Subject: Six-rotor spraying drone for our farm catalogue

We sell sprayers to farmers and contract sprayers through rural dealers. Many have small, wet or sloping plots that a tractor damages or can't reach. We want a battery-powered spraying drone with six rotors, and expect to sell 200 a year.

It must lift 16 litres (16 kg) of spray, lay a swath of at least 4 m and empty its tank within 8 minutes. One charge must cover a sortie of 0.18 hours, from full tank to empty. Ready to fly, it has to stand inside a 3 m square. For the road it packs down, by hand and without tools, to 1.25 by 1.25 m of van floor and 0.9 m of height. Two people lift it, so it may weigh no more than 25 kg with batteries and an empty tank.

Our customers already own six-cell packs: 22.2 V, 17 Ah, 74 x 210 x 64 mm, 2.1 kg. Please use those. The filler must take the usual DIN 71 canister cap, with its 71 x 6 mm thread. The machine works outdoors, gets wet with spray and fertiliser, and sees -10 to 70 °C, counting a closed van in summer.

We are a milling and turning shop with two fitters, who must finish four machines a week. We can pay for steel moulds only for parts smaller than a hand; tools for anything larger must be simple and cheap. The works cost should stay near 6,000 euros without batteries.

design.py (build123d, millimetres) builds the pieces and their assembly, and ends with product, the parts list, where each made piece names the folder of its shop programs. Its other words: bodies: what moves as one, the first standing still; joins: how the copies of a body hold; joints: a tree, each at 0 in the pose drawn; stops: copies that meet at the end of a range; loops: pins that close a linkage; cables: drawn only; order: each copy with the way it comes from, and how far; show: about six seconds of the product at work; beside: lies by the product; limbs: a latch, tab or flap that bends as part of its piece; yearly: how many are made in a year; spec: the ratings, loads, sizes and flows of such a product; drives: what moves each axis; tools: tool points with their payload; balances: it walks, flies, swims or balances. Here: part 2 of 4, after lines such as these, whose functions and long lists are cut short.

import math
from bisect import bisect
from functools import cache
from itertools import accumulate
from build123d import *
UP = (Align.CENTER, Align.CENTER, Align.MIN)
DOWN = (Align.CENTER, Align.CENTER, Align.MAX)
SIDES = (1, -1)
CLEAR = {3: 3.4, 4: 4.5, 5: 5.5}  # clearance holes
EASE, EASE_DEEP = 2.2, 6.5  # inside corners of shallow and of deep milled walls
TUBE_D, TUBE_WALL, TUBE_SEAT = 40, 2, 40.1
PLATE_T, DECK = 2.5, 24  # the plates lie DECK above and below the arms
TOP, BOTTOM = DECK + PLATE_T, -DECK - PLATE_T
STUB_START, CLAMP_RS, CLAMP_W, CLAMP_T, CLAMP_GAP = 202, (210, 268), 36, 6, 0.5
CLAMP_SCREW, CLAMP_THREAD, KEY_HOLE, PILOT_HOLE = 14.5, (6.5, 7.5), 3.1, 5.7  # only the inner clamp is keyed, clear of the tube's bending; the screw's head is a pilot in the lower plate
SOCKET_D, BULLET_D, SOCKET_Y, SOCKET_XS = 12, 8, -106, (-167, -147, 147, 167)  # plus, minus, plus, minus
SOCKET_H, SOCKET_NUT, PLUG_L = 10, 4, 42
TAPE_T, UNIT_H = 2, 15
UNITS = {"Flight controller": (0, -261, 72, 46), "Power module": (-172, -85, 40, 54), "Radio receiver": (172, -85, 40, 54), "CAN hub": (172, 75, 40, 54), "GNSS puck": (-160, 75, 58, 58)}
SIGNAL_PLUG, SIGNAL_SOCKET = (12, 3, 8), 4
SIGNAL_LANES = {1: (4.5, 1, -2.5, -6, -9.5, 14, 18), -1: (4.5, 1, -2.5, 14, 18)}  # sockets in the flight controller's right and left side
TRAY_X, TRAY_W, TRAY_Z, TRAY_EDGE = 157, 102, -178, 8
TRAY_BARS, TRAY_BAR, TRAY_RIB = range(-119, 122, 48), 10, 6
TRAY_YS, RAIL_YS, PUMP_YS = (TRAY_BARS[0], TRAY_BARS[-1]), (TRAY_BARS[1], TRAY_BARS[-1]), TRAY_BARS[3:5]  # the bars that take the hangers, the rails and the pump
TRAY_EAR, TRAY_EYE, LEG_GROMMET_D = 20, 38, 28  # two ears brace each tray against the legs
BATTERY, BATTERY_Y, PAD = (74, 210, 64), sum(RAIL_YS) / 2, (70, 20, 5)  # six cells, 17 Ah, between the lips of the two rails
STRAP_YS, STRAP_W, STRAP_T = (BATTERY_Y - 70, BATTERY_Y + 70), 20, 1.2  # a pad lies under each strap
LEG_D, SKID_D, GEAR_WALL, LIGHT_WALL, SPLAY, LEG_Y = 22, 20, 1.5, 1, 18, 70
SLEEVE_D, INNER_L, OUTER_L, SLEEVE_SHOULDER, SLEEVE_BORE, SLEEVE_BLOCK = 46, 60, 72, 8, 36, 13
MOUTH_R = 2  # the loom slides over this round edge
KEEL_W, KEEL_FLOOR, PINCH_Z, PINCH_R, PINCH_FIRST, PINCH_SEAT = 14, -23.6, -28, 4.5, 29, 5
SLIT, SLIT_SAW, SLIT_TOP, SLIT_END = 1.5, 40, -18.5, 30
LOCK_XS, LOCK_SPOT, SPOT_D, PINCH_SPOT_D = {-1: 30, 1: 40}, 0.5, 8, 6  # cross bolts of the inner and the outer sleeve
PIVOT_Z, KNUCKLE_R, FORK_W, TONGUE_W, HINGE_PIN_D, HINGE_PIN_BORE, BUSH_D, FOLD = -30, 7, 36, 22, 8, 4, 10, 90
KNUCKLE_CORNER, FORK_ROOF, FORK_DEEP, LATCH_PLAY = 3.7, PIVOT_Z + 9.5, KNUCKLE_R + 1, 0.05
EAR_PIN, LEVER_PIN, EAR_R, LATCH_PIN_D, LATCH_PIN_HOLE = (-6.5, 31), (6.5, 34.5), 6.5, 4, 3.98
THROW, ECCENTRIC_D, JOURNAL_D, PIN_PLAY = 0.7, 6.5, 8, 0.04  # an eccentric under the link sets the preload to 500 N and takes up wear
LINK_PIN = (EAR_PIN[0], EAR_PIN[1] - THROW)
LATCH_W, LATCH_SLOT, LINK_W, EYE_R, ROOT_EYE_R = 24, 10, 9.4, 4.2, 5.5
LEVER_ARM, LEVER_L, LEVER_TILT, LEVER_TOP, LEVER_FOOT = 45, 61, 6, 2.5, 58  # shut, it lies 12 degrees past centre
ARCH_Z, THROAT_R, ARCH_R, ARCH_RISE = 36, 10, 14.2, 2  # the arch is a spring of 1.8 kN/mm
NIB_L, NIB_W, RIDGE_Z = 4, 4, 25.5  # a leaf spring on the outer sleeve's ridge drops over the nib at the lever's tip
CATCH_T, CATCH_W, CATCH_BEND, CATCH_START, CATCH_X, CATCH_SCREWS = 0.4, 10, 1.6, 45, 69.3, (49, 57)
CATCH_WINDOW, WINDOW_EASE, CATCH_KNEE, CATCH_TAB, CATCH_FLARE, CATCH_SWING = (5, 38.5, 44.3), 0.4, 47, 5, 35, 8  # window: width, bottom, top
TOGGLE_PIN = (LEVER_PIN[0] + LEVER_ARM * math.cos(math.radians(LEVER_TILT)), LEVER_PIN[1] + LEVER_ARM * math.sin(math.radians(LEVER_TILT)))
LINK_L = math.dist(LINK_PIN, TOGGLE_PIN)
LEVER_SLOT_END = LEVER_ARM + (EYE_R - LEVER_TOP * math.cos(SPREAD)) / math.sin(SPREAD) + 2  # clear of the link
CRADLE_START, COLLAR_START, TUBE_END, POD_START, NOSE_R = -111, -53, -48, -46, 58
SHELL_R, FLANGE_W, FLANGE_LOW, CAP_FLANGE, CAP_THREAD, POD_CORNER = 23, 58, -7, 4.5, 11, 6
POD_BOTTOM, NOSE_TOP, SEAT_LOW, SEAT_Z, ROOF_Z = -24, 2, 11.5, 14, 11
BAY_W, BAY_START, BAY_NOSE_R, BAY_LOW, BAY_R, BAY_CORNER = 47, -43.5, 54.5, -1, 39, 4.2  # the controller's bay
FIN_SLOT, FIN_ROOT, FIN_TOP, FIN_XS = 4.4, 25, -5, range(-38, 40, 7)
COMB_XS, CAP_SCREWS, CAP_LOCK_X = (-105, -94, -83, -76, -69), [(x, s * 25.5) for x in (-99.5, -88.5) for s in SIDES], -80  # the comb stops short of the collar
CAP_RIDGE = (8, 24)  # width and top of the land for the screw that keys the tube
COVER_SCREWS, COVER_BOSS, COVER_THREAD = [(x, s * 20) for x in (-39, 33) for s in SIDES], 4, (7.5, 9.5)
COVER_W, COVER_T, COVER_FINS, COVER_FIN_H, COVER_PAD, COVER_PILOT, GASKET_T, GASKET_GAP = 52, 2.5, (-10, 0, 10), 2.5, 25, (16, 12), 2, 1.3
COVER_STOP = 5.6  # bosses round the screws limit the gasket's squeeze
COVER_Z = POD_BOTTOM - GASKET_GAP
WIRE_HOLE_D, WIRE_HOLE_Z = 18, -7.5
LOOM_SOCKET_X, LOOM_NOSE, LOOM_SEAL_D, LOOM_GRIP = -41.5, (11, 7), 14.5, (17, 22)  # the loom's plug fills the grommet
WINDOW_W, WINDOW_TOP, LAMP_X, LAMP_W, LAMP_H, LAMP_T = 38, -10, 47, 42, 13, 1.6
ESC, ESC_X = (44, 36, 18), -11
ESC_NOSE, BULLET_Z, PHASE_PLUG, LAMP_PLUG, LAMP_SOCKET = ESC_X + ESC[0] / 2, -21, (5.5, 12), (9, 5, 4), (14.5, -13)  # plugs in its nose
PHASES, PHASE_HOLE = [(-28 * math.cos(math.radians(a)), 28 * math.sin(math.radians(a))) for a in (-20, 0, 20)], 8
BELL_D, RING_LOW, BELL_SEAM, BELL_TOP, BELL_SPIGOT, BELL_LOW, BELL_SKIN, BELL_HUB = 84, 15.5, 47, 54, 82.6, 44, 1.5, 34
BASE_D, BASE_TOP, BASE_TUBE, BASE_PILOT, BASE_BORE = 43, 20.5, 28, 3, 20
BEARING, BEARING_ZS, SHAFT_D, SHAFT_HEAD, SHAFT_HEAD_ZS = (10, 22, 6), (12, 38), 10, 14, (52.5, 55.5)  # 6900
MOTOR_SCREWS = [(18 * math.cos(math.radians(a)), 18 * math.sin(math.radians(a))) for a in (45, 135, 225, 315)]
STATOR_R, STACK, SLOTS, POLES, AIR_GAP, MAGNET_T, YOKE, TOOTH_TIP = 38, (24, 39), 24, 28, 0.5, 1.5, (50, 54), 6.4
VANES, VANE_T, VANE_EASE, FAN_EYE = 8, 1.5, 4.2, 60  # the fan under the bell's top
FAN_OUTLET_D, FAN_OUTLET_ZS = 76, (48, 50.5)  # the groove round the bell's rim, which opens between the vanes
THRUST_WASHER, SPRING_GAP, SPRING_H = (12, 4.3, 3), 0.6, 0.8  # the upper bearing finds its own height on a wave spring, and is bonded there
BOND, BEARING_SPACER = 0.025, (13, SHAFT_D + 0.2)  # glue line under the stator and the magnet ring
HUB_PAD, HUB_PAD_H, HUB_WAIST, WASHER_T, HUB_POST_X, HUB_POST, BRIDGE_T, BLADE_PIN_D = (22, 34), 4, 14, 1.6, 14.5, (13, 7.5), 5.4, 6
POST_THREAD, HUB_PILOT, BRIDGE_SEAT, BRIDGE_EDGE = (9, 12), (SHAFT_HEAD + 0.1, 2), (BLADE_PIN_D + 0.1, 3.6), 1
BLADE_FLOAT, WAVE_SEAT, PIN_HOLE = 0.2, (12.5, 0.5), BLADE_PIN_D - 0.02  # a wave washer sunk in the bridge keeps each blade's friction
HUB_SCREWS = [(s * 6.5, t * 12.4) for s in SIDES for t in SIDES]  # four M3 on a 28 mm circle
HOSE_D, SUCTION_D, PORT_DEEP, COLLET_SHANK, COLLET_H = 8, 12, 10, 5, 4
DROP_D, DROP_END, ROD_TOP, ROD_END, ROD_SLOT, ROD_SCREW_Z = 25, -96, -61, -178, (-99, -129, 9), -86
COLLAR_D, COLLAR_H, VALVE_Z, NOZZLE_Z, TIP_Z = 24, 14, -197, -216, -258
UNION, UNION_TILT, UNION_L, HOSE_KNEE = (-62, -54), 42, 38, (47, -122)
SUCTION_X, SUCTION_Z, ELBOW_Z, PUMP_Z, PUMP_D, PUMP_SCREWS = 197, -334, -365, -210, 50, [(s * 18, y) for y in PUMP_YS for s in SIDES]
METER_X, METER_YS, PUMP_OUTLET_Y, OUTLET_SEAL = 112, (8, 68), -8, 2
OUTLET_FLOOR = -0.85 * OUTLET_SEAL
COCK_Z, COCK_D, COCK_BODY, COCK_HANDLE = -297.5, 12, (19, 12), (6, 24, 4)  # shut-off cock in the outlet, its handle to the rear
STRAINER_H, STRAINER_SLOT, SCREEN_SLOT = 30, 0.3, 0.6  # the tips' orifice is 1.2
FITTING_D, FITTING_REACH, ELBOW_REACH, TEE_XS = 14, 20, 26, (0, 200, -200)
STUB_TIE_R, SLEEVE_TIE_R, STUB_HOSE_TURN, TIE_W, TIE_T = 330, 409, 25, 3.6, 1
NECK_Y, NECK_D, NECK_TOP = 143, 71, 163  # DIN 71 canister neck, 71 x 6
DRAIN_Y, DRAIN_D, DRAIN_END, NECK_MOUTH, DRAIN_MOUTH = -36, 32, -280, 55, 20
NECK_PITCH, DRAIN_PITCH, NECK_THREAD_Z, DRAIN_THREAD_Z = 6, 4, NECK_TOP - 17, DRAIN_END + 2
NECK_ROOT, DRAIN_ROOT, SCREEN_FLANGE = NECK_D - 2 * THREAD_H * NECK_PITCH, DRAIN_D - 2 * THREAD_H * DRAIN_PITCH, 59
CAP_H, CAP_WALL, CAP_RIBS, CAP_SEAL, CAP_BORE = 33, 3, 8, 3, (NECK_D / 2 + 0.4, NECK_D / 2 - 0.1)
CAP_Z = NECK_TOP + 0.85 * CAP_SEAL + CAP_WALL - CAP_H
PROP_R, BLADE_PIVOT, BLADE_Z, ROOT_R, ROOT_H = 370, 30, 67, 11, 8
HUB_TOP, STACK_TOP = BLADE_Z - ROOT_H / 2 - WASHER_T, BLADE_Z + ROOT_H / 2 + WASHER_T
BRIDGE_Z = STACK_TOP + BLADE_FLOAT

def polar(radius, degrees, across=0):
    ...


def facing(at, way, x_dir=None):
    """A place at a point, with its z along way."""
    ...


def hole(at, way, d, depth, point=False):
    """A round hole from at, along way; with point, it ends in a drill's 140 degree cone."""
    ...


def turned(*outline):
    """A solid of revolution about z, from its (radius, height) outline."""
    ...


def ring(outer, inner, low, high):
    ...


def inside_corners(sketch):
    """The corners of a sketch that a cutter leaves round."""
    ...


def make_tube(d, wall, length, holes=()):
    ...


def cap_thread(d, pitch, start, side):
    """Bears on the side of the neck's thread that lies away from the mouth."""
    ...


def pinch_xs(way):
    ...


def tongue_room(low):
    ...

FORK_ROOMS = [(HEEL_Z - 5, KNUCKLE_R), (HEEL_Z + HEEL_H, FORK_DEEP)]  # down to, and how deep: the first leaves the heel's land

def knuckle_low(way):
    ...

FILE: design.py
def make_sleeve(way):
    """Half a folding joint: way -1 is the inner sleeve with the fork, 1 the outer with the tongue."""
    length, pin = (OUTER_L, LEVER_PIN) if way > 0 else (INNER_L, EAR_PIN)
    knuckle_w, ear_w = (TONGUE_W - 0.2, LINK_W) if way > 0 else (FORK_W, LATCH_W)
    with BuildPart() as sleeve:
        # barrel, with a keel that is cut away between the two pinch lugs
        with BuildSketch(Plane.YZ) as end:
            Circle(SLEEVE_D / 2)
            Rectangle(KEEL_W, PINCH_R - PINCH_Z, align=(Align.CENTER, Align.MAX))
            if way > 0:
                Polygon((ear_w / 2, RIDGE_Z), (-ear_w / 2, RIDGE_Z), (-ear_w / 2 - 4, RIDGE_Z - 7), (ear_w / 2 + 4, RIDGE_Z - 7), align=None)
            fillet(inside_corners(end), EASE_DEEP)
        extrude(amount=way * length)
        with BuildSketch(Plane.XZ) as side:
            with Locations((way * length / 2, KEEL_FLOOR)):
                Rectangle(length, SLEEVE_D + 5, align=(Align.CENTER, Align.MIN))
            with Locations((way * SLEEVE_BLOCK / 2, PIVOT_Z)):
                Rectangle(SLEEVE_BLOCK, 2 * KNUCKLE_R)
            with Locations([(x, PINCH_Z + 4) for x in pinch_xs(way)]):
                SlotCenterToCenter(8, 2 * PINCH_R, rotation=90)
            fillet(inside_corners(side), 4.2)
        extrude(amount=SLEEVE_D, both=True, mode=Mode.INTERSECT)
        # knuckle below and latch ear above, at the joint's face
        with BuildSketch(Plane.YZ) as face:
            Circle(SLEEVE_D / 2)
            Rectangle(knuckle_w, -knuckle_low(way), align=(Align.CENTER, Align.MAX))
            Rectangle(ear_w, pin[1], align=(Align.CENTER, Align.MIN))
            fillet(inside_corners(face), EASE)
        extrude(amount=way * SLEEVE_BLOCK)
        with BuildSketch(Plane.XZ):
            with Locations(pin):
                Circle(EAR_R)
        extrude(amount=ear_w / 2, both=True)
        with BuildSketch(Plane.XZ) as knuckle:
            with Locations((0, knuckle_low(way))):
                Rectangle(2 * KNUCKLE_R, PIVOT_Z + KNUCKLE_R - knuckle_low(way), align=(Align.CENTER, Align.MIN))
            fillet(min((v for v in knuckle.vertices() if v.X * way < 0), key=lambda v: v.Y), KNUCKLE_R)
            fillet([v for v in knuckle.vertices() if v.X * way < 0 and v.Y > PIVOT_Z + 1], KNUCKLE_CORNER)
        extrude(amount=knuckle_w / 2, both=True)
        if way < 0:
            for low, deep in FORK_ROOMS:
                with BuildSketch(Plane.YZ.offset(-deep)):
                    add(tongue_room(low))
                extrude(amount=20, mode=Mode.SUBTRACT)
            with BuildSketch(Plane.YZ):
                with Locations((0, SLEEVE_D / 2 + 0.2)):
                    RectangleRounded(LATCH_SLOT, 20, EASE, align=(Align.CENTER, Align.MIN))
            extrude(amount=-SLEEVE_BLOCK, mode=Mode.SUBTRACT)
        # bores, slit and holes
        mouth = turned((0, 0), (SLEEVE_BORE / 2, 0), (SLEEVE_BORE / 2, SLEEVE_SHOULDER), (TUBE_SEAT / 2, SLEEVE_SHOULDER), (TUBE_SEAT / 2, length - 0.5), (TUBE_SEAT / 2 + 0.5, length), (0, length))
        add(Rot(0, 90 * way, 0) * mouth, mode=Mode.SUBTRACT)
        fillet([e for e in sleeve.edges().filter_by(GeomType.CIRCLE) if abs(e.radius - SLEEVE_BORE / 2) < 0.01 and abs(e.arc_center.X) < 0.01], MOUTH_R)
        with BuildSketch(Plane.XZ):
            with Locations((way * (SLIT_END + 40), SLIT_TOP - SLIT_SAW / 2)):
                SlotCenterToCenter(80, SLIT_SAW)
        extrude(amount=SLIT / 2, both=True, mode=Mode.SUBTRACT)
        for x in pinch_xs(way):
            add([hole((x, PINCH_SEAT, PINCH_Z), (0, 1, 0), PINCH_SPOT_D, 20), hole((x, 0, PINCH_Z), (0, 1, 0), CLEAR[3], 10), hole((x, 0, PINCH_Z), (0, -1, 0), 3, 12)], mode=Mode.SUBTRACT)
        for s in SIDES:
            seat = (way * LOCK_XS[way], s * (SLEEVE_D / 2 - LOCK_SPOT), 0)
            add([hole(seat, (0, s, 0), SPOT_D, 2), hole(seat, (0, -s, 0), CLEAR[3], 5)], mode=Mode.SUBTRACT)
        add(hole((0, FORK_W, PIVOT_Z), (0, -1, 0), BUSH_D if way > 0 else HINGE_PIN_D, 2 * FORK_W), mode=Mode.SUBTRACT)
        add(hole((pin[0], FORK_W, pin[1]), (0, -1, 0), LATCH_PIN_D + LATCH_PLAY, 2 * FORK_W), mode=Mode.SUBTRACT)
        if way < 0:
            add(hole((pin[0], 0, pin[1]), (0, 1, 0), JOURNAL_D, FORK_W), mode=Mode.SUBTRACT)
        else:
            add([hole((x, 0, 0), (0, 0, 1), 3, RIDGE_Z) for x in CATCH_SCREWS], mode=Mode.SUBTRACT)
    return sleeve.part


def make_inner_sleeve():
    return make_sleeve(-1)


def make_outer_sleeve():
    return make_sleeve(1)


LINK_EYES = [(LINK_PIN, ECCENTRIC_D), (TOGGLE_PIN, LATCH_PIN_D + LATCH_PLAY)]


def make_latch_link():
    """Arches over the lever's pin, so that its pull can pass the dead centre; the arch is the latch's spring."""
    root, eye, arch_x = Vector(LINK_PIN), Vector(TOGGLE_PIN), LINK_PIN[0] + ROOT_EYE_R + THROAT_R
    slope = math.degrees(math.atan2(eye.Y - root.Y, eye.X - root.X))
    crown = Vector(arch_x, ARCH_Z + ARCH_RISE)
    back = math.degrees(math.atan2(crown.Y - root.Y, crown.X - root.X) + math.acos((ROOT_EYE_R - ARCH_R) / (crown - root).length))
    with BuildPart() as link:
        with BuildSketch(Plane.XZ) as side:
            with Locations(crown):
                Circle(ARCH_R)
            with Locations(Pos(root) * Rot(0, 0, slope) * Pos(0, -EYE_R)):
                Rectangle(LINK_L, ARCH_R, align=(Align.MIN, Align.MAX), mode=Mode.SUBTRACT)
                Rectangle(LINK_L, 2 * EYE_R, align=(Align.MIN, Align.MIN))
            Polygon(root, crown, crown + Vector(polar(ARCH_R, back)), root + Vector(polar(ROOT_EYE_R, back)), align=None)
            for place, r in ((root, ROOT_EYE_R), (eye, EYE_R)):
                with Locations(place):
                    Circle(r)
            with Locations((arch_x, ARCH_Z - THROAT_R)):
                SlotCenterToCenter(2 * THROAT_R, 2 * THROAT_R, rotation=90, mode=Mode.SUBTRACT)
            with Locations((root.X, root.Y)):
                Rectangle(arch_x - root.X, 2 * ROOT_EYE_R, align=(Align.MIN, Align.MAX), mode=Mode.SUBTRACT)
                Circle(ROOT_EYE_R)
            fillet(inside_corners(side), 3.2)
            for place, d in LINK_EYES:
                with Locations(place):
                    Circle(d / 2, mode=Mode.SUBTRACT)
        extrude(amount=LINK_W / 2, both=True)
    return link.part


def make_latch_lever():
    """Along x from its pin on the outer sleeve; its foot rests on the catch's strip, and its nib stands in the catch's window."""
    tilt, tip = math.radians(LEVER_TILT), LEVER_L + NIB_L
    foot = (RIDGE_Z + CATCH_T + 3 - LEVER_PIN[1] - LEVER_FOOT * math.sin(tilt)) / math.cos(tilt)
    with BuildPart() as lever:
        with BuildSketch(Plane.XZ) as side:
            Polygon((0, -EYE_R), (LEVER_FOOT - 3, -EYE_R), (LEVER_FOOT - 3, foot), (LEVER_L, foot), (LEVER_L, -3), (tip, LEVER_TOP - 1), (tip, LEVER_TOP),
                    (LEVER_ARM + 7, LEVER_TOP), (LEVER_ARM + 2, EYE_R), (0, EYE_R), align=None)
            fillet(inside_corners(side), 3.2)
            Circle(EYE_R)
            with Locations((LEVER_FOOT, foot)):
                Circle(3)
            with Locations((0, 0), (LEVER_ARM, 0)):
                Circle(LATCH_PIN_HOLE / 2, mode=Mode.SUBTRACT)
        extrude(amount=LATCH_W / 2, both=True)
        with BuildSketch():
            with Locations((LEVER_SLOT_END, 0)):
                RectangleRounded(80, LATCH_SLOT, EASE, align=(Align.MAX, Align.CENTER))
            with Locations([(LEVER_L, s * (NIB_W + LATCH_W) / 2) for s in SIDES]):
                Rectangle(3 * NIB_L, LATCH_W, align=(Align.MIN, Align.CENTER))
        extrude(amount=15, both=True, mode=Mode.SUBTRACT)
    return lever.part


def make_latch_catch():
    """A leaf spring: the closing lever pushes its flared tab aside, and a thumb does so to open."""
    x, z, (wide, low, high), (up, out) = CATCH_X + CATCH_T / 2, RIDGE_Z + CATCH_T / 2, CATCH_WINDOW, polar(CATCH_TAB, CATCH_FLARE)
    with BuildPart() as catch:
        with BuildLine():
            FilletPolyline((CATCH_START, 0, z), (x, 0, z), (x, 0, CATCH_KNEE), (x + out, 0, CATCH_KNEE + up), radius=CATCH_BEND + CATCH_T / 2)
        with BuildSketch(Plane.YZ.offset(CATCH_START)):
            with Locations((0, z)):
                Rectangle(CATCH_W, CATCH_T)
        sweep()
        with BuildSketch(Plane.YZ.offset(x)):
            with Locations((0, (low + high) / 2)):
                RectangleRounded(wide, high - low, WINDOW_EASE)
        extrude(amount=CATCH_T, both=True, mode=Mode.SUBTRACT)
        add([hole((at, 0, RIDGE_Z), (0, 0, 1), CLEAR[3], CATCH_T) for at in CATCH_SCREWS], mode=Mode.SUBTRACT)
    return catch.part


ECCENTRIC_TIP, ECCENTRIC_TOP, ECCENTRIC_THREAD, DRIVER_SLOT = -13.5, (LATCH_W + LATCH_SLOT) / 2, 8.5, (1, 1.5)
JOURNAL_R = (JOURNAL_D - PIN_PLAY) / 2
ECCENTRIC_SHANK = [(1.5, ECCENTRIC_TIP), (LATCH_PIN_D / 2, ECCENTRIC_TIP + 0.5), (LATCH_PIN_D / 2, 0)]
ECCENTRIC_JOURNAL = [(JOURNAL_R, LATCH_SLOT), (JOURNAL_R, ECCENTRIC_TOP - 0.3), (JOURNAL_R - 0.3, ECCENTRIC_TOP)]


def make_latch_eccentric():
    """Turned by its slot, which points along the throw, and locked against the far ear by an M4 nut."""
    with BuildPart() as pin:
        add(turned((0, ECCENTRIC_TIP), *ECCENTRIC_SHANK, (0, 0)))
        with Locations((THROW, 0)):
            Cylinder((ECCENTRIC_D - PIN_PLAY) / 2, LATCH_SLOT, align=UP)
        add(turned((0, LATCH_SLOT), *ECCENTRIC_JOURNAL, (0, ECCENTRIC_TOP)))
        with Locations((0, 0, ECCENTRIC_TOP)):
            Box(JOURNAL_D, *DRIVER_SLOT, align=DOWN, mode=Mode.SUBTRACT)
    return pin.part


PIN_GROOVE = FORK_W + 0.2  # under the head, for a DIN 6799 6 clip
HINGE_PIN_R, HINGE_PIN_END = (HINGE_PIN_D - PIN_PLAY) / 2, -PIN_GROOVE - 2.7
HINGE_PIN = [(HINGE_PIN_BORE / 2, 2), (5.1, 2), (5.5, 1.6), (5.5, 0), (HINGE_PIN_R, 0), (HINGE_PIN_R, -PIN_GROOVE), (3, -PIN_GROOVE), (3, -PIN_GROOVE - 0.8),
             (HINGE_PIN_R, -PIN_GROOVE - 0.8), (HINGE_PIN_R, HINGE_PIN_END + 0.4), (3.6, HINGE_PIN_END), (HINGE_PIN_BORE / 2, HINGE_PIN_END)]


def make_hinge_pin():
    return turned(*HINGE_PIN)


BUSH_END, BUSH_R, BUSH_BORE = TONGUE_W / 2 - 0.3, BUSH_D / 2 + 0.04, HINGE_PIN_D + 0.1  # pressing closes its bore to size, and the fork shuts it in
HINGE_BUSH = [(BUSH_BORE / 2, -BUSH_END), (BUSH_R, -BUSH_END), (BUSH_R, BUSH_END - 0.4), (BUSH_R - 0.3, BUSH_END), (BUSH_BORE / 2, BUSH_END)]


def make_hinge_bush():
    return turned(*HINGE_BUSH)


# ---------------------------------------------------------------- drive unit
def pod_plan(wide, start, nose_r, corner):
    """A bar from start to the round nose."""
    with BuildSketch() as plan:
        with Locations((start, 0)):
            Rectangle(200, wide, align=(Align.MIN, Align.CENTER))
        with BuildSketch(mode=Mode.INTERSECT):
            Circle(nose_r)
            Rectangle(200, 2 * wide, align=(Align.MAX, Align.CENTER))
        fillet([v for v in plan.vertices() if v.X > 0 and abs(v.Y) > 1], corner)
    return plan.sketch


def bay_plan(front_r):
    """The controller's bay, round the bosses of the cover's screws."""
    with BuildSketch() as plan:
        add(pod_plan(BAY_W, BAY_START, front_r, BAY_CORNER))
        for x, y in COVER_SCREWS:
            with Locations((x - 3 * (x < 0), y + math.copysign(5, y))):
                RectangleRounded(2 * COVER_BOSS + 6 * (x < 0), 2 * COVER_BOSS + 10, COVER_BOSS - 0.5, mode=Mode.SUBTRACT)
        offset(amount=-BAY_CORNER + 0.1)
        offset(amount=BAY_CORNER - 0.1)
    return plan.sketch


def fin_slots(xs):
    with BuildSketch() as slots:
        with Locations([(x, s * (FIN_ROOT + 5)) for x in xs for s in SIDES]):
            SlotOverall(10, FIN_SLOT, rotation=90)
    return slots.sketch


def make_motor_mount():
    """Cradle for the tube, seat for the motor, and a finned bay for the controller with the lamp in its nose."""
    with BuildPart() as mount:
        with BuildSketch(Plane.YZ.offset(CRADLE_START)) as cradle:
            Circle(SHELL_R)
            with Locations((0, -CLAMP_GAP)):
                Rectangle(FLANGE_W, -FLANGE_LOW - CLAMP_GAP, align=(Align.CENTER, Align.MAX))
            fillet([v for v in inside_corners(cradle) if v.Y < -5], 9)
            with Locations((0, -CLAMP_GAP)):
                Rectangle(100, 50, align=(Align.CENTER, Align.MIN), mode=Mode.SUBTRACT)
        extrude(amount=POD_START - CRADLE_START)
        with BuildSketch(Plane.YZ.offset(COLLAR_START)):
            with BuildLine():
                shoulder = polar(SHELL_R, 45)
                hump = ThreePointArc(shoulder, (0, SHELL_R), (-shoulder[0], shoulder[1]))
                Polyline(hump @ 1, (-FLANGE_W / 2, 2 * shoulder[0] - FLANGE_W / 2), (-FLANGE_W / 2, -1), (FLANGE_W / 2, -1), (FLANGE_W / 2, 2 * shoulder[0] - FLANGE_W / 2), hump @ 0)
            make_face()
        extrude(amount=POD_START - COLLAR_START)
        with BuildSketch(Plane.XY.offset(POD_BOTTOM)):
            add(pod_plan(FLANGE_W, POD_START, NOSE_R, POD_CORNER))
        extrude(amount=NOSE_TOP - POD_BOTTOM)
        with BuildSketch(Plane.XY.offset(NOSE_TOP)):
            add(pod_plan(FLANGE_W, POD_START, BELL_D / 2, 0.5))
        extrude(amount=SEAT_LOW - NOSE_TOP)
        with BuildSketch(Plane.XY.offset(SEAT_LOW)) as seat:
            Circle(BELL_D / 2)
            Rectangle(-POD_START, FLANGE_W, align=(Align.MAX, Align.CENTER))
            fillet(inside_corners(seat), EASE_DEEP)
        extrude(amount=SEAT_Z - SEAT_LOW)
        # bay and lamp window, from below
        with BuildSketch(Plane.XY.offset(POD_BOTTOM)):
            add(bay_plan(BAY_NOSE_R))
        extrude(amount=BAY_LOW - POD_BOTTOM, mode=Mode.SUBTRACT)
        with BuildSketch(Plane.XY.offset(BAY_LOW)):
            add(bay_plan(BAY_R))
        extrude(amount=ROOF_Z - BAY_LOW, mode=Mode.SUBTRACT)
        with Locations((BAY_NOSE_R, 0, WINDOW_TOP)):
            Box(16, WINDOW_W, 20, align=DOWN, mode=Mode.SUBTRACT)
        # cooling fins
        with BuildSketch(Plane.XY.offset(FIN_TOP)):
            add(fin_slots(FIN_XS))
        extrude(amount=-30, mode=Mode.SUBTRACT)
        with BuildSketch():
            add(fin_slots(COMB_XS))
        extrude(amount=-30, mode=Mode.SUBTRACT)
        add([hole((TUBE_END, 0, 0), (-1, 0, 0), TUBE_SEAT, 70), hole((TUBE_END, 0, WIRE_HOLE_Z), (1, 0, 0), WIRE_HOLE_D, 10)], mode=Mode.SUBTRACT)
        add([hole((x, y, 0), (0, 0, -1), 3, CAP_THREAD) for x, y in CAP_SCREWS], mode=Mode.SUBTRACT)
        for d, depth, point in ((3, COVER_THREAD[0], False), (2.5, COVER_THREAD[1], True)):
            add([hole((x, y, POD_BOTTOM), (0, 0, 1), d, depth, point) for x, y in COVER_SCREWS], mode=Mode.SUBTRACT)
        for d, places in ((BASE_TUBE + 0.1, [(0, 0)]), (CLEAR[4], MOTOR_SCREWS), (PHASE_HOLE, PHASES)):
            add([hole((x, y, SEAT_Z), (0, 0, -1), d, SEAT_Z - ROOF_Z) for x, y in places], mode=Mode.SUBTRACT)
    return mount.part


CAP_END = COLLAR_START - 0.5


def clamp_cap_section():
    with BuildSketch() as section:
        Circle(SHELL_R)
        Rectangle(FLANGE_W, 2 * CAP_FLANGE)
        Rectangle(*CAP_RIDGE, align=(Align.CENTER, Align.MIN))
        Circle(TUBE_D / 2, mode=Mode.SUBTRACT)
        with Locations((0, CLAMP_GAP)):
            Rectangle(100, 50, align=(Align.CENTER, Align.MAX), mode=Mode.SUBTRACT)
    return section.sketch


def make_clamp_cap():
    with BuildPart() as cap:
        with BuildSketch(Plane.YZ.offset(CRADLE_START)):
            add(clamp_cap_section())
        extrude(amount=CAP_END - CRADLE_START)
        with BuildSketch():
            add(fin_slots(COMB_XS))
            with Locations(CAP_SCREWS):
                Circle(CLEAR[3] / 2)
        extrude(amount=SHELL_R, mode=Mode.SUBTRACT)
        add(hole((CAP_LOCK_X, 0, CAP_RIDGE[1]), (0, 0, -1), 4, 5), mode=Mode.SUBTRACT)
    return cap.part


PAD_DROP, PILOT_H = COVER_T + COVER_FIN_H, 2  # from the cover's face to the seat of the nozzle socket


def make_controller_cover():
    """Closes the bay and cools the controller; z = 0 is its inner face."""
    with BuildPart() as cover:
        with BuildSketch():
            add(pod_plan(COVER_W, POD_START, NOSE_R, POD_CORNER))
        extrude(amount=-COVER_T)
        with BuildSketch(Plane.XY.offset(-COVER_T)) as fins:
            Circle(COVER_PAD / 2)
            with Locations([(0, y) for y in COVER_FINS]):
                SlotOverall(84, 2)
            fillet(inside_corners(fins), EASE)
        extrude(amount=-COVER_FIN_H)
        with BuildSketch(Plane.XY.offset(-PAD_DROP)):
            SlotOverall(*(size - 0.1 for size in COVER_PILOT))  # oblong, to key the nozzle socket
        extrude(amount=-PILOT_H)
        with Locations(COVER_SCREWS):
            Cylinder(COVER_STOP / 2, GASKET_GAP, align=UP)
        add([hole((0, 0, 0), (0, 0, -1), 5, 10)] + [hole((x, y, -COVER_T), (0, 0, 1), CLEAR[3], COVER_T + GASKET_GAP) for x, y in COVER_SCREWS], mode=Mode.SUBTRACT)
    return cover.part


def make_cover_gasket():
    """Closed-cell foam, open round the controller and its plugs."""
    with BuildPart() as gasket:
        with BuildSketch():
            add(pod_plan(COVER_W, POD_START, NOSE_R, POD_CORNER))
            with Locations((ESC_X + PHASE_PLUG[1] / 2 + 1, 0)):
                RectangleRounded(ESC[0] + PHASE_PLUG[1] + 3, ESC[1] + 1, 3.5, mode=Mode.SUBTRACT)
            with Locations(COVER_SCREWS):
                Circle(COVER_STOP / 2 + 0.2, mode=Mode.SUBTRACT)
        extrude(amount=GASKET_T)
    return gasket.part


LENS_H = WINDOW_TOP - POD_BOTTOM - 0.1
LAMP_Z = POD_BOTTOM + LENS_H / 2  # the lens is flush with the gasket's face


def lens_plan(inset):
    with BuildSketch() as hollow:
        Circle(NOSE_R - 2.5 + inset)
        Rectangle(2 * NOSE_R, WINDOW_W - 5 + 2 * inset, mode=Mode.INTERSECT)
    with BuildSketch() as plan:
        Circle(NOSE_R - inset)
        with Locations((LAMP_X + inset, 0)):
            Rectangle(20, WINDOW_W - 0.1 - 2 * inset, align=(Align.MIN, Align.CENTER), mode=Mode.INTERSECT)
        add(hollow.sketch, mode=Mode.SUBTRACT)
    return plan.sketch


def make_lamp_lens():
    """A curved pane in the nose's window, with two feet that carry the lamp board; drafted both ways from its middle."""
    with BuildPart() as lens:
        for k in (-1, 0, 1):
            with BuildSketch(Plane.XY.offset(k * LENS_H / 2)):
                add(lens_plan(0.08 * abs(k)))
        loft(ruled=True)
    return lens.part


def make_lamp_board():
    with BuildPart() as board:
        with BuildSketch():
            RectangleRounded(LAMP_W, LAMP_H, 1)
        extrude(amount=LAMP_T)
    return board.part


# ---------------------------------------------------------------- motor
BASE_END = BEARING_ZS[1] + BEARING[2]
BASE_OUTSIDE = [(BASE_TUBE / 2 - 0.4, SEAT_Z - BASE_PILOT), (BASE_TUBE / 2, SEAT_Z - BASE_PILOT + 0.4), (BASE_TUBE / 2, SEAT_Z), (BASE_D / 2, SEAT_Z), (BASE_D / 2, BASE_TOP),
                (BASE_TUBE / 2 - BOND, BASE_TOP), (BASE_TUBE / 2 - BOND, BASE_END - 1), (BASE_TUBE / 2 - 0.4, BASE_END)]
BEARING_SEAT, FLOATING_SEAT, SPRING_Z = BEARING[1] / 2 - 0.004, BEARING[1] / 2 + 0.012, BEARING_ZS[1] - SPRING_GAP  # M7 below, G7 above
BASE_INSIDE = [(FLOATING_SEAT + 0.4, BASE_END), (FLOATING_SEAT, BASE_END - 0.4), (FLOATING_SEAT, SPRING_Z), (BASE_BORE / 2, SPRING_Z), (BASE_BORE / 2, BEARING_ZS[0] + BEARING[2]),
               (BEARING_SEAT, BEARING_ZS[0] + BEARING[2]), (BEARING_SEAT, SEAT_Z - BASE_PILOT + 0.4), (BEARING_SEAT + 0.4, SEAT_Z - BASE_PILOT)]


def make_motor_base():
    """Carries the stator outside and both bearings inside."""
    with BuildPart() as base:
        add(turned(*BASE_OUTSIDE, *BASE_INSIDE))
        add([hole((x, y, SEAT_Z), (0, 0, 1), 4, BASE_TOP - SEAT_Z) for x, y in MOTOR_SCREWS], mode=Mode.SUBTRACT)
    return base.part


BELL_OUTSIDE = [(BELL_SPIGOT / 2 - 0.4, BELL_LOW), (BELL_SPIGOT / 2 - BOND, BELL_LOW + 0.6), (BELL_SPIGOT / 2 - BOND, BELL_SEAM), (BELL_D / 2 - 0.5, BELL_SEAM), (BELL_D / 2, BELL_SEAM + 0.5), (BELL_D / 2, BELL_TOP - 1.5), (BELL_D / 2 - 1.5, BELL_TOP)]
BELL_NOSE, BELL_RELIEF, BELL_POCKET = 13.5, 3, BELL_SPIGOT - 3  # only its nose touches the bearing


def make_motor_bell():
    """Its radial vanes draw air under the magnet ring and through the stator, and throw it out at the rim, whichever way it turns."""
    with BuildPart() as bell:
        add(turned(*BELL_OUTSIDE, (SHAFT_HEAD / 2 + 0.1, BELL_TOP), (SHAFT_HEAD / 2 + 0.1, SHAFT_HEAD_ZS[0]), (SHAFT_D / 2 - 0.01, SHAFT_HEAD_ZS[0]), (SHAFT_D / 2 - 0.01, BELL_LOW)))
        add(ring(BELL_D, FAN_OUTLET_D, *FAN_OUTLET_ZS), mode=Mode.SUBTRACT)
        add(ring(FAN_EYE, BELL_NOSE, BELL_LOW, BELL_LOW + BELL_RELIEF), mode=Mode.SUBTRACT)
        with BuildSketch(Plane.XY.offset(BELL_LOW)) as pockets:
            Circle(BELL_POCKET / 2)
            Circle(BELL_HUB / 2, mode=Mode.SUBTRACT)
            with PolarLocations(BELL_D / 4, VANES):
                Rectangle(BELL_D / 2, VANE_T, mode=Mode.SUBTRACT)
            fillet(pockets.vertices(), VANE_EASE)
        extrude(amount=BELL_TOP - BELL_SKIN - BELL_LOW, mode=Mode.SUBTRACT)
        add([hole((x, y, BELL_TOP), (0, 0, -1), 3, BELL_TOP - BELL_LOW) for x, y in HUB_SCREWS], mode=Mode.SUBTRACT)
    return bell.part


RELIEF_R, RELIEF_DEEP = 0.6, 0.6  # run-out for the grinding wheel
SHAFT_END, SHAFT_THREAD = BEARING_ZS[0] + 0.8, (11, 14)  # it ends inside the lower ring, and is tapped and drilled so deep
SHAFT_OUTSIDE = [(SHAFT_D / 2 - 0.4, SHAFT_END), (SHAFT_D / 2, SHAFT_END + 0.8), (SHAFT_D / 2, SHAFT_HEAD_ZS[0]), (SHAFT_HEAD / 2, SHAFT_HEAD_ZS[0]), (SHAFT_HEAD / 2, SHAFT_HEAD_ZS[1] - 0.4), (SHAFT_HEAD / 2 - 0.4, SHAFT_HEAD_ZS[1])]


def make_motor_shaft():
    """Thrust pulls the bell up against its head, which also centres the hub."""
    with BuildPart() as shaft:
        add(turned((0, SHAFT_END), *SHAFT_OUTSIDE, (0, SHAFT_HEAD_ZS[1])))
        with Locations((0, 0, SHAFT_HEAD_ZS[0] - RELIEF_R)):
            Torus(SHAFT_D / 2 - RELIEF_DEEP + RELIEF_R, RELIEF_R, mode=Mode.SUBTRACT)
        add([hole((0, 0, SHAFT_END), (0, 0, 1), 4, SHAFT_THREAD[0]), hole((0, 0, SHAFT_END), (0, 0, 1), 3.3, SHAFT_THREAD[1], True)], mode=Mode.SUBTRACT)
    return shaft.part


def make_bearing_spacer():
    """Carries the thrust screw's pull from one inner ring to the other, past the balls."""
    return ring(*BEARING_SPACER, 0, BEARING_ZS[1] - BEARING_ZS[0] - BEARING[2])


@cache
def make_stator_core():
    tip = TOOTH_TIP / 2
    with BuildPart() as core:
        with BuildSketch(Plane.XY.offset(STACK[0])):
            Circle(YOKE[1] / 2)
            with PolarLocations(0, SLOTS):
                Polygon((26, -1.5), (36.2, -1.5), (36.8, -tip), (STATOR_R - 0.2, -tip), (STATOR_R, 0), (STATOR_R - 0.2, tip), (36.8, tip), (36.2, 1.5), (26, 1.5), align=None)
            Circle(YOKE[0] / 2, mode=Mode.SUBTRACT)
        extrude(amount=STACK[1] - STACK[0])
    return core.part


def make_stator_hub():
    """The spoked carrier of the laminations."""
    with BuildPart() as hub:
        add([ring(BASE_TUBE + 2, BASE_TUBE, BASE_TOP, STACK[1]), ring(YOKE[0], YOKE[0] - 2, *STACK)])
        with Locations((0, 0, sum(STACK) / 2)):
            with PolarLocations((BASE_TUBE + YOKE[0]) / 4, 6):
                Box((YOKE[0] - BASE_TUBE) / 2 - 1, 1.5, STACK[1] - STACK[0])
    return hub.part


def make_stator_winding():
    """A coil round each tooth, and the ring of wires that joins them."""
    with BuildPart() as winding:
        with BuildSketch(Plane.XY.offset(STACK[0] - 2.5)):
            with PolarLocations(0, SLOTS):
                Polygon((27.3, -3.3), (35.7, -4.4), (35.7, 4.4), (27.3, 3.3), align=None)
        extrude(amount=STACK[1] - STACK[0] + 5)
        add(ring(59, 54, STACK[0] - 5, STACK[0] - 2))
        add(make_stator_core(), mode=Mode.SUBTRACT)
    return winding.part

def make_magnet_ring():
    """A steel can, thick only behind its magnets."""
    iron = STATOR_R + AIR_GAP + MAGNET_T
    with BuildPart() as rotor:
        add([ring(BELL_D, BELL_SPIGOT, RING_LOW, BELL_SEAM), ring(BELL_D, 2 * iron, STACK[0] - 1, STACK[1] + 1)])
        with Locations((0, 0, sum(STACK) / 2)):
            with PolarLocations(iron - MAGNET_T, POLES):
                Box(MAGNET_T + 0.2, 7, STACK[1] - STACK[0], align=(Align.MIN, Align.CENTER, Align.CENTER))
    return rotor.part


# ---------------------------------------------------------------- propeller hub
def hub_bar(end_r, waist):
    with BuildSketch() as bar:
        Rectangle(2 * BLADE_PIVOT, waist)
        with Locations([(s * BLADE_PIVOT, 0) for s in SIDES]):
            Circle(end_r)
        fillet(inside_corners(bar), EASE_DEEP)
    return bar.sketch


def make_propeller_hub():
    with BuildPart() as hub:
        with BuildSketch(Plane.XY.offset(BELL_TOP)) as foot:
            add(hub_bar(ROOT_R, HUB_WAIST))
            RectangleRounded(*HUB_PAD, 4.5)
            fillet(inside_corners(foot), 3.2)
        extrude(amount=HUB_PAD_H)
        with BuildSketch(Plane.XY.offset(BELL_TOP)):
            add(hub_bar(ROOT_R, HUB_WAIST))
        extrude(amount=HUB_TOP - BELL_TOP)
        with BuildSketch(Plane.XY.offset(HUB_TOP)):
            with Locations([(s * HUB_POST_X, 0) for s in SIDES]):
                SlotOverall(*HUB_POST, rotation=90)
        extrude(amount=BRIDGE_Z - HUB_TOP)
        add([hole((x, y, BELL_TOP), (0, 0, 1), CLEAR[3], HUB_PAD_H) for x, y in HUB_SCREWS] + [hole((0, 0, BELL_TOP), (0, 0, 1), *HUB_PILOT)], mode=Mode.SUBTRACT)
        for s in SIDES:
            post = (s * HUB_POST_X, 0, BRIDGE_Z)
            add([hole((s * BLADE_PIVOT, 0, BELL_TOP), (0, 0, 1), PIN_HOLE, 10), hole(post, (0, 0, -1), 4, POST_THREAD[0]), hole(post, (0, 0, -1), 3.3, POST_THREAD[1], True)], mode=Mode.SUBTRACT)
    return hub.part


def make_propeller_bridge():
    with BuildPart() as bridge:
        with BuildSketch(Plane.XY.offset(BRIDGE_Z)):
            add(hub_bar(ROOT_R - 1, HUB_WAIST + 2))
        extrude(amount=BRIDGE_T)
        chamfer(bridge.edges().group_by(Axis.Z)[-1], BRIDGE_EDGE)
        for s in SIDES:
            add([hole((s * HUB_POST_X, 0, BRIDGE_Z), (0, 0, 1), CLEAR[4], BRIDGE_T), *[hole((s * BLADE_PIVOT, 0, BRIDGE_Z), (0, 0, 1), *seat) for seat in (BRIDGE_SEAT, WAVE_SEAT)]], mode=Mode.SUBTRACT)
    return bridge.part


# ---------------------------------------------------------------- nozzle drop
DROP_TOP = COVER_Z - PAD_DROP
DROP_ROOF = DROP_TOP - 6
COLLAR_Z = ROD_END + COLLAR_H / 2
COLLAR_BORE = SKID_D + 0.1
KEY_DEEP = PILOT_H + 0.5
NOZZLE_SOCKET = [(CLEAR[5] / 2, DROP_TOP), (DROP_D / 2, DROP_TOP), (DROP_D / 2, DROP_END + 0.5), (DROP_D / 2 - 0.5, DROP_END),
                 (COLLAR_BORE / 2 + 0.5, DROP_END), (COLLAR_BORE / 2, DROP_END + 0.5), (COLLAR_BORE / 2, ROD_TOP), (9.5, ROD_TOP), (9.5, DROP_ROOF), (CLEAR[5] / 2, DROP_ROOF)]


def make_nozzle_socket():
    """Keyed on the cover's oblong pilot; a set screw clocks the rod in it, and so the fan."""
    with BuildPart() as socket:
        add(turned(*NOZZLE_SOCKET))
        with BuildSketch(Plane.XY.offset(DROP_TOP)):
            SlotOverall(*COVER_PILOT)
        extrude(amount=-KEY_DEEP, mode=Mode.SUBTRACT)
        add(hole((0, 0, ROD_SCREW_Z), (-1, 0, 0), 3, DROP_D), mode=Mode.SUBTRACT)
    return socket.part


ROD_HOLES = [(COLLAR_H / 2, (0, -1, 0), CLEAR[3], False), (ROD_SCREW_Z - ROD_END, (-1, 0, 0), KEY_HOLE, False)]


def make_drop_rod():
    """The hose enters through the slot in its inner side."""
    with BuildPart() as rod:
        add(make_tube(SKID_D, LIGHT_WALL, ROD_TOP - ROD_END, ROD_HOLES))
        with BuildSketch(Plane.YZ):
            with Locations((0, sum(ROD_SLOT[:2]) / 2 - ROD_END)):
                SlotOverall(ROD_SLOT[0] - ROD_SLOT[1], ROD_SLOT[2], rotation=90)
        extrude(amount=-SKID_D, mode=Mode.SUBTRACT)
    return rod.part


def make_nozzle_collar():
    with BuildPart() as collar:
        add(ring(COLLAR_D, COLLAR_BORE, -COLLAR_H / 2, COLLAR_H / 2))
        add(hole((0, 0, 0), (0, -1, 0), CLEAR[3], COLLAR_D), mode=Mode.SUBTRACT)
    return collar.part


# ---------------------------------------------------------------- bought parts
def screw(d, length, head, key, deep):
    with BuildPart() as piece:
        add(turned((0, -length), (0.385 * d, -length), (d / 2, 0.12 * d - length), (d / 2, 0), *head, (0, head[-1][1])))
        with BuildSketch(Plane.XY.offset(head[-1][1])):
            RegularPolygon(key / 2, 6, major_radius=False)
        extrude(amount=-deep, mode=Mode.SUBTRACT)
    return piece.part


@cache
def cap_screw(d, length):
    r, key = {3: (2.75, 2.5), 4: (3.5, 3), 5: (4.25, 4)}[d]
    return screw(d, length, [(r, 0), (r, 0.9 * d), (0.9 * r, d)], key, 0.55 * d)


@cache
def button_screw(d, length):
    r, high = 0.95 * d, 0.55 * d
    return screw(d, length, [(r, 0), (r, 0.15 * high), (0.91 * r, 0.4 * high), (0.41 * r, high)], {3: 2, 4: 2.5}[d], 0.6 * high)


@cache
def lock_nut(d):
    flats, high = {3: (5.5, 4), 4: (7, 5)}[d]
    with BuildPart() as nut:
        with BuildSketch():
            RegularPolygon(flats / 2, 6, major_radius=False)
        extrude(amount=0.8 * d)
        Cylinder(0.47 * flats, high, align=UP)
        Cylinder(d / 2, high, align=UP, mode=Mode.SUBTRACT)
    return nut.part


def dowel(d, length):
    return turned((0, 0), (0.4 * d, 0), (d / 2, 0.1 * d), (d / 2, length - 0.1 * d), (0.4 * d, length), (0, length))


def set_screw(d, length):
    with BuildPart() as piece:
        add(turned((0, -length), (0.385 * d, -length), (d / 2, 0.12 * d - length), (d / 2, 0), (0, 0)))
        with BuildSketch():
            RegularPolygon(d / 4, 6, major_radius=False)
        extrude(amount=-d / 2, mode=Mode.SUBTRACT)
    return piece.part


def make_e_clip():
    with BuildPart() as clip:
        with BuildSketch():
            Circle(6)
            Circle(3, mode=Mode.SUBTRACT)
            Rectangle(7, 5.1, align=(Align.MIN, Align.CENTER), mode=Mode.SUBTRACT)
        extrude(amount=0.7)
    return clip.part


def make_grommet(d, panel):
    r, lip = d / 2, d / 2 + (0.9 if d > 10 else 0.6)
    return turned((r - 2, -1.5), (lip - 0.5, -1.5), (lip, 0), (r, 0), (r, panel), (lip, panel), (lip - 0.5, panel + 1.5), (r - 2, panel + 1.5))


def make_leg_grommet():
    """As it sits round the slanted leg."""
    with BuildPart() as grommet:
        add([make_grommet(LEG_GROMMET_D, PLATE_T), ring(LEG_GROMMET_D - 2, 4, -1.5, PLATE_T + 1.5)])
        with Locations(Pos(0, 0, PLATE_T / 2) * Rot(0, -SPLAY, 0)):
            Cylinder(LEG_D / 2 - 0.3, LEG_D, mode=Mode.SUBTRACT)
    return grommet.part


def make_case(wide, long, high):
    """A potted or cased electronic unit, standing on z = 0."""
    with BuildPart() as case:
        with BuildSketch():
            RectangleRounded(wide, long, 3) if wide != long else Circle(wide / 2)
        extrude(amount=high)
        chamfer(case.edges().group_by(Axis.Z)[-1], 1.5)
    return case.part


def make_unit(name):
    return make_case(*UNITS[name][2:], UNIT_H)


def make_blade_plug(long, wide, high):
    """A small keyed plug, along x from its nose."""
    with BuildPart() as plug:
        with BuildSketch(Plane.YZ) as section:
            Rectangle(wide, high)
            chamfer(section.vertices().group_by(Axis.Y)[-1], 0.8)
        extrude(amount=long)
    return plug.part


SIGNAL_Z = TOP + TAPE_T + UNIT_H / 2 + 1
SIGNAL_SOCKETS = [Pos(s * (UNITS["Flight controller"][2] / 2 - SIGNAL_SOCKET), lane, SIGNAL_Z - TOP - TAPE_T) * Rot(0, 0, 90 - 90 * s) for s in SIDES for lane in SIGNAL_LANES[s]]
PHASE_SOCKETS = [facing((ESC_NOSE, y, BULLET_Z), (1, 0, 0)) for x, y in PHASES]
LAMP_PLUG_AT, LOOM_PLUG_AT = Pos(ESC_NOSE - SIGNAL_SOCKET, *LAMP_SOCKET), facing((LOOM_SOCKET_X, 0, WIRE_HOLE_Z), (-1, 0, 0), (0, 0, 1))


def make_flight_controller():
    with BuildPart() as unit:
        add(make_unit("Flight controller"))
        add([socket * make_blade_plug(*SIGNAL_PLUG) for socket in SIGNAL_SOCKETS], mode=Mode.SUBTRACT)
    return unit.part


def make_phase_plug():
    """A 4 mm bullet in its sleeve."""
    d, long = PHASE_PLUG
    return turned((0, -7), (1.5, -7), (2, -6), (2, 0), (d / 2, 0), (d / 2, long), (0, long))


def make_loom_plug():
    """Along z from the socket's face: a nose with a key flat, the shank that seals in the grommet, and a grip."""
    shoulder, (d, deep), (grip, long) = LOOM_SOCKET_X - TUBE_END + 1.6, LOOM_NOSE, LOOM_GRIP
    with BuildPart() as plug:
        add(turned((0, -deep), (d / 2, -deep), (d / 2, 0), (LOOM_SEAL_D / 2 - 0.5, 0), (LOOM_SEAL_D / 2, 0.5), (LOOM_SEAL_D / 2, shoulder), (grip / 2, shoulder),
                   (grip / 2, shoulder + long - 8), (5.5, shoulder + long), (0, shoulder + long)))
        with Locations((d / 2, 0, 0)):
            Box(2, d, deep, align=DOWN, mode=Mode.SUBTRACT)
    return plug.part


def make_speed_controller():
    """Potted, from the rotor's axis: the loom's socket looks at the tube, those for the phases and the lamp at the nose."""
    with BuildPart() as controller:
        add(Pos(ESC_X, 0, COVER_Z) * make_case(*ESC))
        add(hole((LOOM_SOCKET_X, 0, WIRE_HOLE_Z), (1, 0, 0), LOOM_GRIP[0], 14))
        add([LOOM_PLUG_AT * make_loom_plug(), LAMP_PLUG_AT * make_blade_plug(*LAMP_PLUG), *[socket * make_phase_plug() for socket in PHASE_SOCKETS]], mode=Mode.SUBTRACT)
    return controller.part


def make_skid_plug():
    r = SKID_D / 2 - GEAR_WALL + 0.3
    return turned((0, 2), (SKID_D / 2 - 1, 2), (SKID_D / 2 - 0.3, 0), (r, 0), (r, -11), (r - 1, -12), (r - 2, -12), (r - 2, 0), (0, 0))


def make_plug_pair(long, wide, high):
    """A keyed socket with its plug pushed home."""
    with BuildPart() as plug:
        with BuildSketch(Plane.YZ) as section:
            Rectangle(wide, high, align=(Align.CENTER, Align.MIN))
            chamfer(section.vertices().group_by(Axis.X)[-1], 2)
        extrude(amount=long)
        with Locations((long * 0.55, 0, high)):
            Box(1, wide, 0.6, align=DOWN, mode=Mode.SUBTRACT)
    return plug.part


def make_battery_socket():
    """Panel socket, from the top of the lower plate."""
    r = SOCKET_D / 2
    return turned((0, SOCKET_H), (r, SOCKET_H), (r, 2), (r + 2, 2), (r + 2, 0), (r, 0), (r, -14), (BULLET_D / 2, -14), (BULLET_D / 2, 2), (0, 2))


def make_socket_nut():
    with BuildPart() as nut:
        with BuildSketch():
            RegularPolygon(7.5, 6, major_radius=False)
            Circle(SOCKET_D / 2, mode=Mode.SUBTRACT)
        extrude(amount=SOCKET_NUT)
    return nut.part


def make_battery_plug():
    return turned((0, 0), (BULLET_D / 2, 0), (BULLET_D / 2, -14), (7, -14), (7, -34), (5.5, -PLUG_L), (0, -PLUG_L))


def make_battery():
    with BuildPart() as pack:
        Box(*BATTERY, align=UP)
        fillet(pack.edges().filter_by(Axis.Y), 4)
    return pack.part


def band(outline, thick, wide):
    """A strap pulled tight round an outline."""
    with BuildPart() as strap:
        with BuildSketch():
            add(outline)
            offset(amount=thick)
            add(outline, mode=Mode.SUBTRACT)
        extrude(amount=wide / 2, both=True)
    return strap.part


def make_battery_strap():
    """Round the pack and its tray; y is up from the tray's underside."""
    top, half = PLATE_T + PAD[2] + BATTERY[2], BATTERY[0] / 2
    with BuildSketch() as outline:
        Polygon((-TRAY_W / 2, 0), (TRAY_W / 2, 0), (TRAY_W / 2, PLATE_T), (half - 0.5, top), (0.5 - half, top), (-TRAY_W / 2, PLATE_T), align=None)
        fillet(outline.vertices().group_by(Axis.Y)[-1], 4)
    return band(outline.sketch, STRAP_T, STRAP_W)


def make_cable_tie(big, small, turn=0, over=()):
    """Round a tube on the z axis and a hose or fitting beside it, turn degrees from +x."""
    with BuildSketch() as outline:
        Circle(big / 2)
        with Locations(polar((big + small) / 2, turn)):
            Circle(small / 2)
        for corner in over:
            with Locations(corner):
                Circle(1)
        make_hull()
    with BuildPart() as tie:
        add(band(outline.sketch, TIE_T, TIE_W))
        with Locations(Rot(0, 0, turn) * Pos(big / 2 + small + TIE_T + 2, 0)):
            Box(5, 5, 6)
    return tie.part


def port(mouth, way, d):
    """The room for a hose and its collet in a push-in port that opens toward way."""
    return hole(mouth, -Vector(way), d, PORT_DEEP) + hole(mouth, -Vector(way), d + 2, COLLET_SHANK)


def push_in(ways, d, reach, body):
    """A push-in fitting with a port along each of ways."""
    with BuildPart() as fitting:
        if (Vector(ways[0]) + Vector(ways[1])).length > 0.1:
            Sphere(body / 2 - 0.6)
        for k, way in enumerate(ways):
            neck = body / 2 - 1 - 0.3 * (k > 1 or (k and (Vector(ways[0]) + Vector(way)).length > 0.1))
            add(facing((0, 0, 0), way) * turned((0, 0), (neck, 0), (neck, reach - 11), (body / 2, reach - 10), (body / 2, reach), (0, reach)))
        for k, way in enumerate(ways):
            add([port(Vector(way) * reach, way, d), hole(Vector(way) * -1, way, 0.66 * d - 0.4 * (way[0] == 0), reach)], mode=Mode.SUBTRACT)
    return fitting.part


def make_collet(d):
    """The release ring of a push-in port."""
    r = d / 2
    return turned((r, -COLLET_SHANK), (r + 1, -COLLET_SHANK), (r + 1, 0), (r + 3, 0), (r + 3, COLLET_H), (r, COLLET_H))


def make_hose(d, bore, points):
    with BuildPart() as hose:
        with BuildLine() as path:
            FilletPolyline(*points, radius=3 * d) if len(points) > 2 else Line(*points)
        with BuildSketch(Plane(path.line @ 0, z_dir=path.line % 0)):
            Circle(d / 2)
            Circle(bore / 2, mode=Mode.SUBTRACT)
        sweep()
    return hose.part


UNION_WAY = Vector(1, 0, 0).rotate(Axis.Y, UNION_TILT)
UNION_AT, NOZZLE_PORT_Z = Vector(UNION[0], 0, UNION[1]), ROD_END + 16


def make_nozzle_hose():
    start = UNION_AT + UNION_WAY * (UNION_L / 2 - 10)
    return make_hose(HOSE_D, 6, [start, UNION_AT + UNION_WAY * HOSE_KNEE[0], (0, 0, HOSE_KNEE[1]), (0, 0, NOZZLE_PORT_Z - PORT_DEEP)])


def make_suction_hose():
    """From the tank's outlet, down to the elbow under the pump."""
    end, knee, drop = ELBOW_REACH - PORT_DEEP, ELBOW_REACH + 14, ELBOW_Z - SUCTION_Z
    return make_hose(SUCTION_D, 8, [(end, 0, 0), (knee, 0, 0), (SUCTION_X - knee, 0, drop), (SUCTION_X - end, 0, drop)])


def make_nozzle_body():
    """Nozzle holder with an anti-drip diaphragm valve on its side; its shank stands in the rod, and ends in a push-in port."""
    with BuildPart() as body:
        add(turned((0, NOZZLE_PORT_Z), (SKID_D / 2 - LIGHT_WALL - 0.05, NOZZLE_PORT_Z), (SKID_D / 2 - LIGHT_WALL - 0.05, ROD_END), (11, ROD_END), (11, ROD_END - 4), (9.5, ROD_END - 6), (9.5, NOZZLE_Z - 14), (0, NOZZLE_Z - 14)))
        valve = Plane((0, 0, VALVE_Z), z_dir=(-1, 0, 0))
        add(valve.location * turned((0, 0), (9, 0), (9, 10), (14, 16), (14, 38), (9.5, 40), (9.5, 52), (0, 52)))
        with BuildSketch(valve.offset(22)):
            with PolarLocations(14, 8):
                Rectangle(5, 3.5)
        extrude(amount=14)
        add([port((0, 0, NOZZLE_PORT_Z), (0, 0, 1), HOSE_D), hole((0, 0, NOZZLE_Z - 14), (0, 0, 1), 5, 70), hole((0, -5, COLLAR_Z), (0, -1, 0), 3, 6)], mode=Mode.SUBTRACT)
    return body.part


def make_nozzle_cap():
    """Winged bayonet cap with its flat-fan tip."""
    with BuildPart() as cap:
        add(turned((9.5, NOZZLE_Z), (14.5, NOZZLE_Z), (14.5, NOZZLE_Z - 18), (11, NOZZLE_Z - 28), (6, NOZZLE_Z - 30), (5, TIP_Z + 3), (2.5, TIP_Z), (0.6, TIP_Z), (0.6, TIP_Z + 3), (2.5, TIP_Z + 6), (2.5, NOZZLE_Z - 14), (9.5, NOZZLE_Z - 14)))
        with BuildSketch(Plane.XZ):
            for s in SIDES:
                Polygon(*[(s * x, NOZZLE_Z - z) for x, z in ((10, 1), (20, 3), (20, 22), (10, 27))][::-s], align=None)
        extrude(amount=2, both=True)
    return cap.part


def make_outlet_cap():
    """Screws on the tank's drain neck, with a slotted strainer above, and a cock and a push-in elbow below."""
    floor, top, (body, face), (wide, _, thick) = DRAIN_END + OUTLET_FLOOR, DRAIN_END + STRAINER_H, COCK_BODY, COCK_HANDLE
    with BuildPart() as outlet:
        add(turned((DRAIN_D / 2, DRAIN_END + 14), (19, DRAIN_END + 14), (19, DRAIN_END - 5), (9, DRAIN_END - 7), (9, SUCTION_Z + 24), (0, SUCTION_Z + 24), (0, floor), (DRAIN_D / 2, floor)))
        add(Pos(0, 0, SUCTION_Z) * push_in([(0, 0, 1), (1, 0, 0)], SUCTION_D, ELBOW_REACH, 20))
        add([turned((8.5, floor - 1), (9.5, floor - 1), (9.5, top), (0, top), (0, top - 1), (8.5, top - 1)), *cap_thread(DRAIN_D, DRAIN_PITCH, DRAIN_THREAD_Z, 1)])
        with Locations((0, 0, top - 2)):
            with PolarLocations(9, 30):
                Box(3, STRAINER_SLOT, STRAINER_H - 5, align=DOWN, mode=Mode.SUBTRACT)
        add(hole((0, -face, COCK_Z), (0, 1, 0), body, 2 * face))
        with Locations((wide / 2 + 0.8, face, COCK_Z - 7.3), (-7.3, face, COCK_Z + wide / 2 + 0.8)):
            Box(1.6, 2 * thick, 1.6)  # the handle's stops
        add([hole((0, 0, floor), (0, 0, -1), 8, floor - SUCTION_Z - 20), hole((0, face, COCK_Z), (0, -1, 0), COCK_D, 2 * face - 3)], mode=Mode.SUBTRACT)
    return outlet.part


def make_outlet_cock():
    """The cock's plug, about y; it is open while its handle hangs."""
    face, (wide, long, thick) = COCK_BODY[1], COCK_HANDLE
    with BuildPart() as cock:
        add(hole((0, 3.05 - face, 0), (0, 1, 0), COCK_D - 0.1, 2 * face - 3 + thick))
        with Locations((0, face + 0.05 + thick / 2, 0)):
            Box(wide, thick, long, align=DOWN)
        Cylinder(3.5, COCK_D + 1, mode=Mode.SUBTRACT)
    return cock.part


def make_tank_cap():
    """Ribbed screw cap, from its rim up."""
    outer = NECK_D / 2 + CAP_WALL
    with BuildPart() as cap:
        Cone(*(r + CAP_WALL for r in CAP_BORE), CAP_H, align=UP)
        fillet(cap.edges().sort_by(Axis.Z)[-1], 3)
        with BuildSketch():
            with PolarLocations(outer - 1, CAP_RIBS):
                RectangleRounded(8, 14, 2)
        extrude(amount=CAP_H - 5, taper=1)
        Cone(outer + 4.5, outer + 4.4, 2.5, align=UP)
        Cone(*CAP_BORE, CAP_H - CAP_WALL, align=UP, mode=Mode.SUBTRACT)
        add(cap_thread(NECK_D, NECK_PITCH, NECK_THREAD_Z - CAP_Z, -1))
        Cylinder(1, CAP_H, align=UP, mode=Mode.SUBTRACT)  # vent, behind which a valve lets air in and no liquid out
    return cap.part


def make_cap_gasket():
    """Seals on the neck's rim, outside the screen's flange."""
    return ring(2 * CAP_BORE[1], SCREEN_FLANGE + 1, 0, CAP_SEAL)


def make_filler_screen():
    """A slotted basket that hangs in the neck, from the neck's top."""
    r = NECK_MOUTH / 2
    with BuildPart() as basket:
        add(turned((0, -50), (r - 6, -50), (r - 0.5, 0), (SCREEN_FLANGE / 2, 0), (SCREEN_FLANGE / 2, 1), (r - 1.6, 1), (r - 7, -49), (0, -49)))
        with Locations((0, 0, -6)):
            with PolarLocations(r - 6, 36):
                Box(16, SCREEN_SLOT, 46, align=DOWN, mode=Mode.SUBTRACT)
    return basket.part


PUMP_PORT_Z = PUMP_Z - 49


def make_pump():
    """Diaphragm pump: the head in front with its bypass valve, an inlet pointing down, an outlet pointing aft, and two feet up to the tray."""
    inlet, outlet = SUCTION_X - TRAY_X, METER_X - TRAY_X
    with BuildPart() as pump:
        add(facing((0, DRAIN_Y + 24, PUMP_Z), (0, 1, 0)) * turned((0, 0), (PUMP_D / 2, 0), (PUMP_D / 2, 100), (PUMP_D / 2 - 4, 104), (0, 104)))
        with BuildSketch(Plane((0, DRAIN_Y, PUMP_Z), z_dir=(0, 1, 0))):
            RectangleRounded(52, 52, 10)
        extrude(amount=24, both=True)
        with Locations([(0, y, TRAY_Z - PLATE_T) for y in PUMP_YS]):
            Box(46, TRAY_BAR, 18, align=DOWN)
        add([hole((outlet, DRAIN_Y, PUMP_Z), (1, 0, 0), 13, inlet - outlet), hole((0, DRAIN_Y, PUMP_Z), (0, -1, 0), 16, 34)])
        add(hole((inlet, DRAIN_Y, PUMP_Z + 10), (0, 0, -1), 20, PUMP_Z + 10 - PUMP_PORT_Z))
        add(hole((outlet, DRAIN_Y - 9, PUMP_Z), (0, 1, 0), 16, PUMP_OUTLET_Y - DRAIN_Y + 9))
        add([port((inlet, DRAIN_Y, PUMP_PORT_Z), (0, 0, -1), SUCTION_D), port((outlet, PUMP_OUTLET_Y, PUMP_Z), (0, 1, 0), HOSE_D)], mode=Mode.SUBTRACT)
        add([hole((inlet, DRAIN_Y, PUMP_Z + 5), (0, 0, -1), 8, PUMP_Z + 5 - PUMP_PORT_Z), hole((outlet, DRAIN_Y, PUMP_Z), (1, 0, 0), 7, inlet - outlet), hole((outlet, DRAIN_Y - 5, PUMP_Z), (0, 1, 0), 6, 40)], mode=Mode.SUBTRACT)
        add([hole((x, y, TRAY_Z - PLATE_T), (0, 0, -1), 3, 8) for x, y in PUMP_SCREWS], mode=Mode.SUBTRACT)
    return pump.part
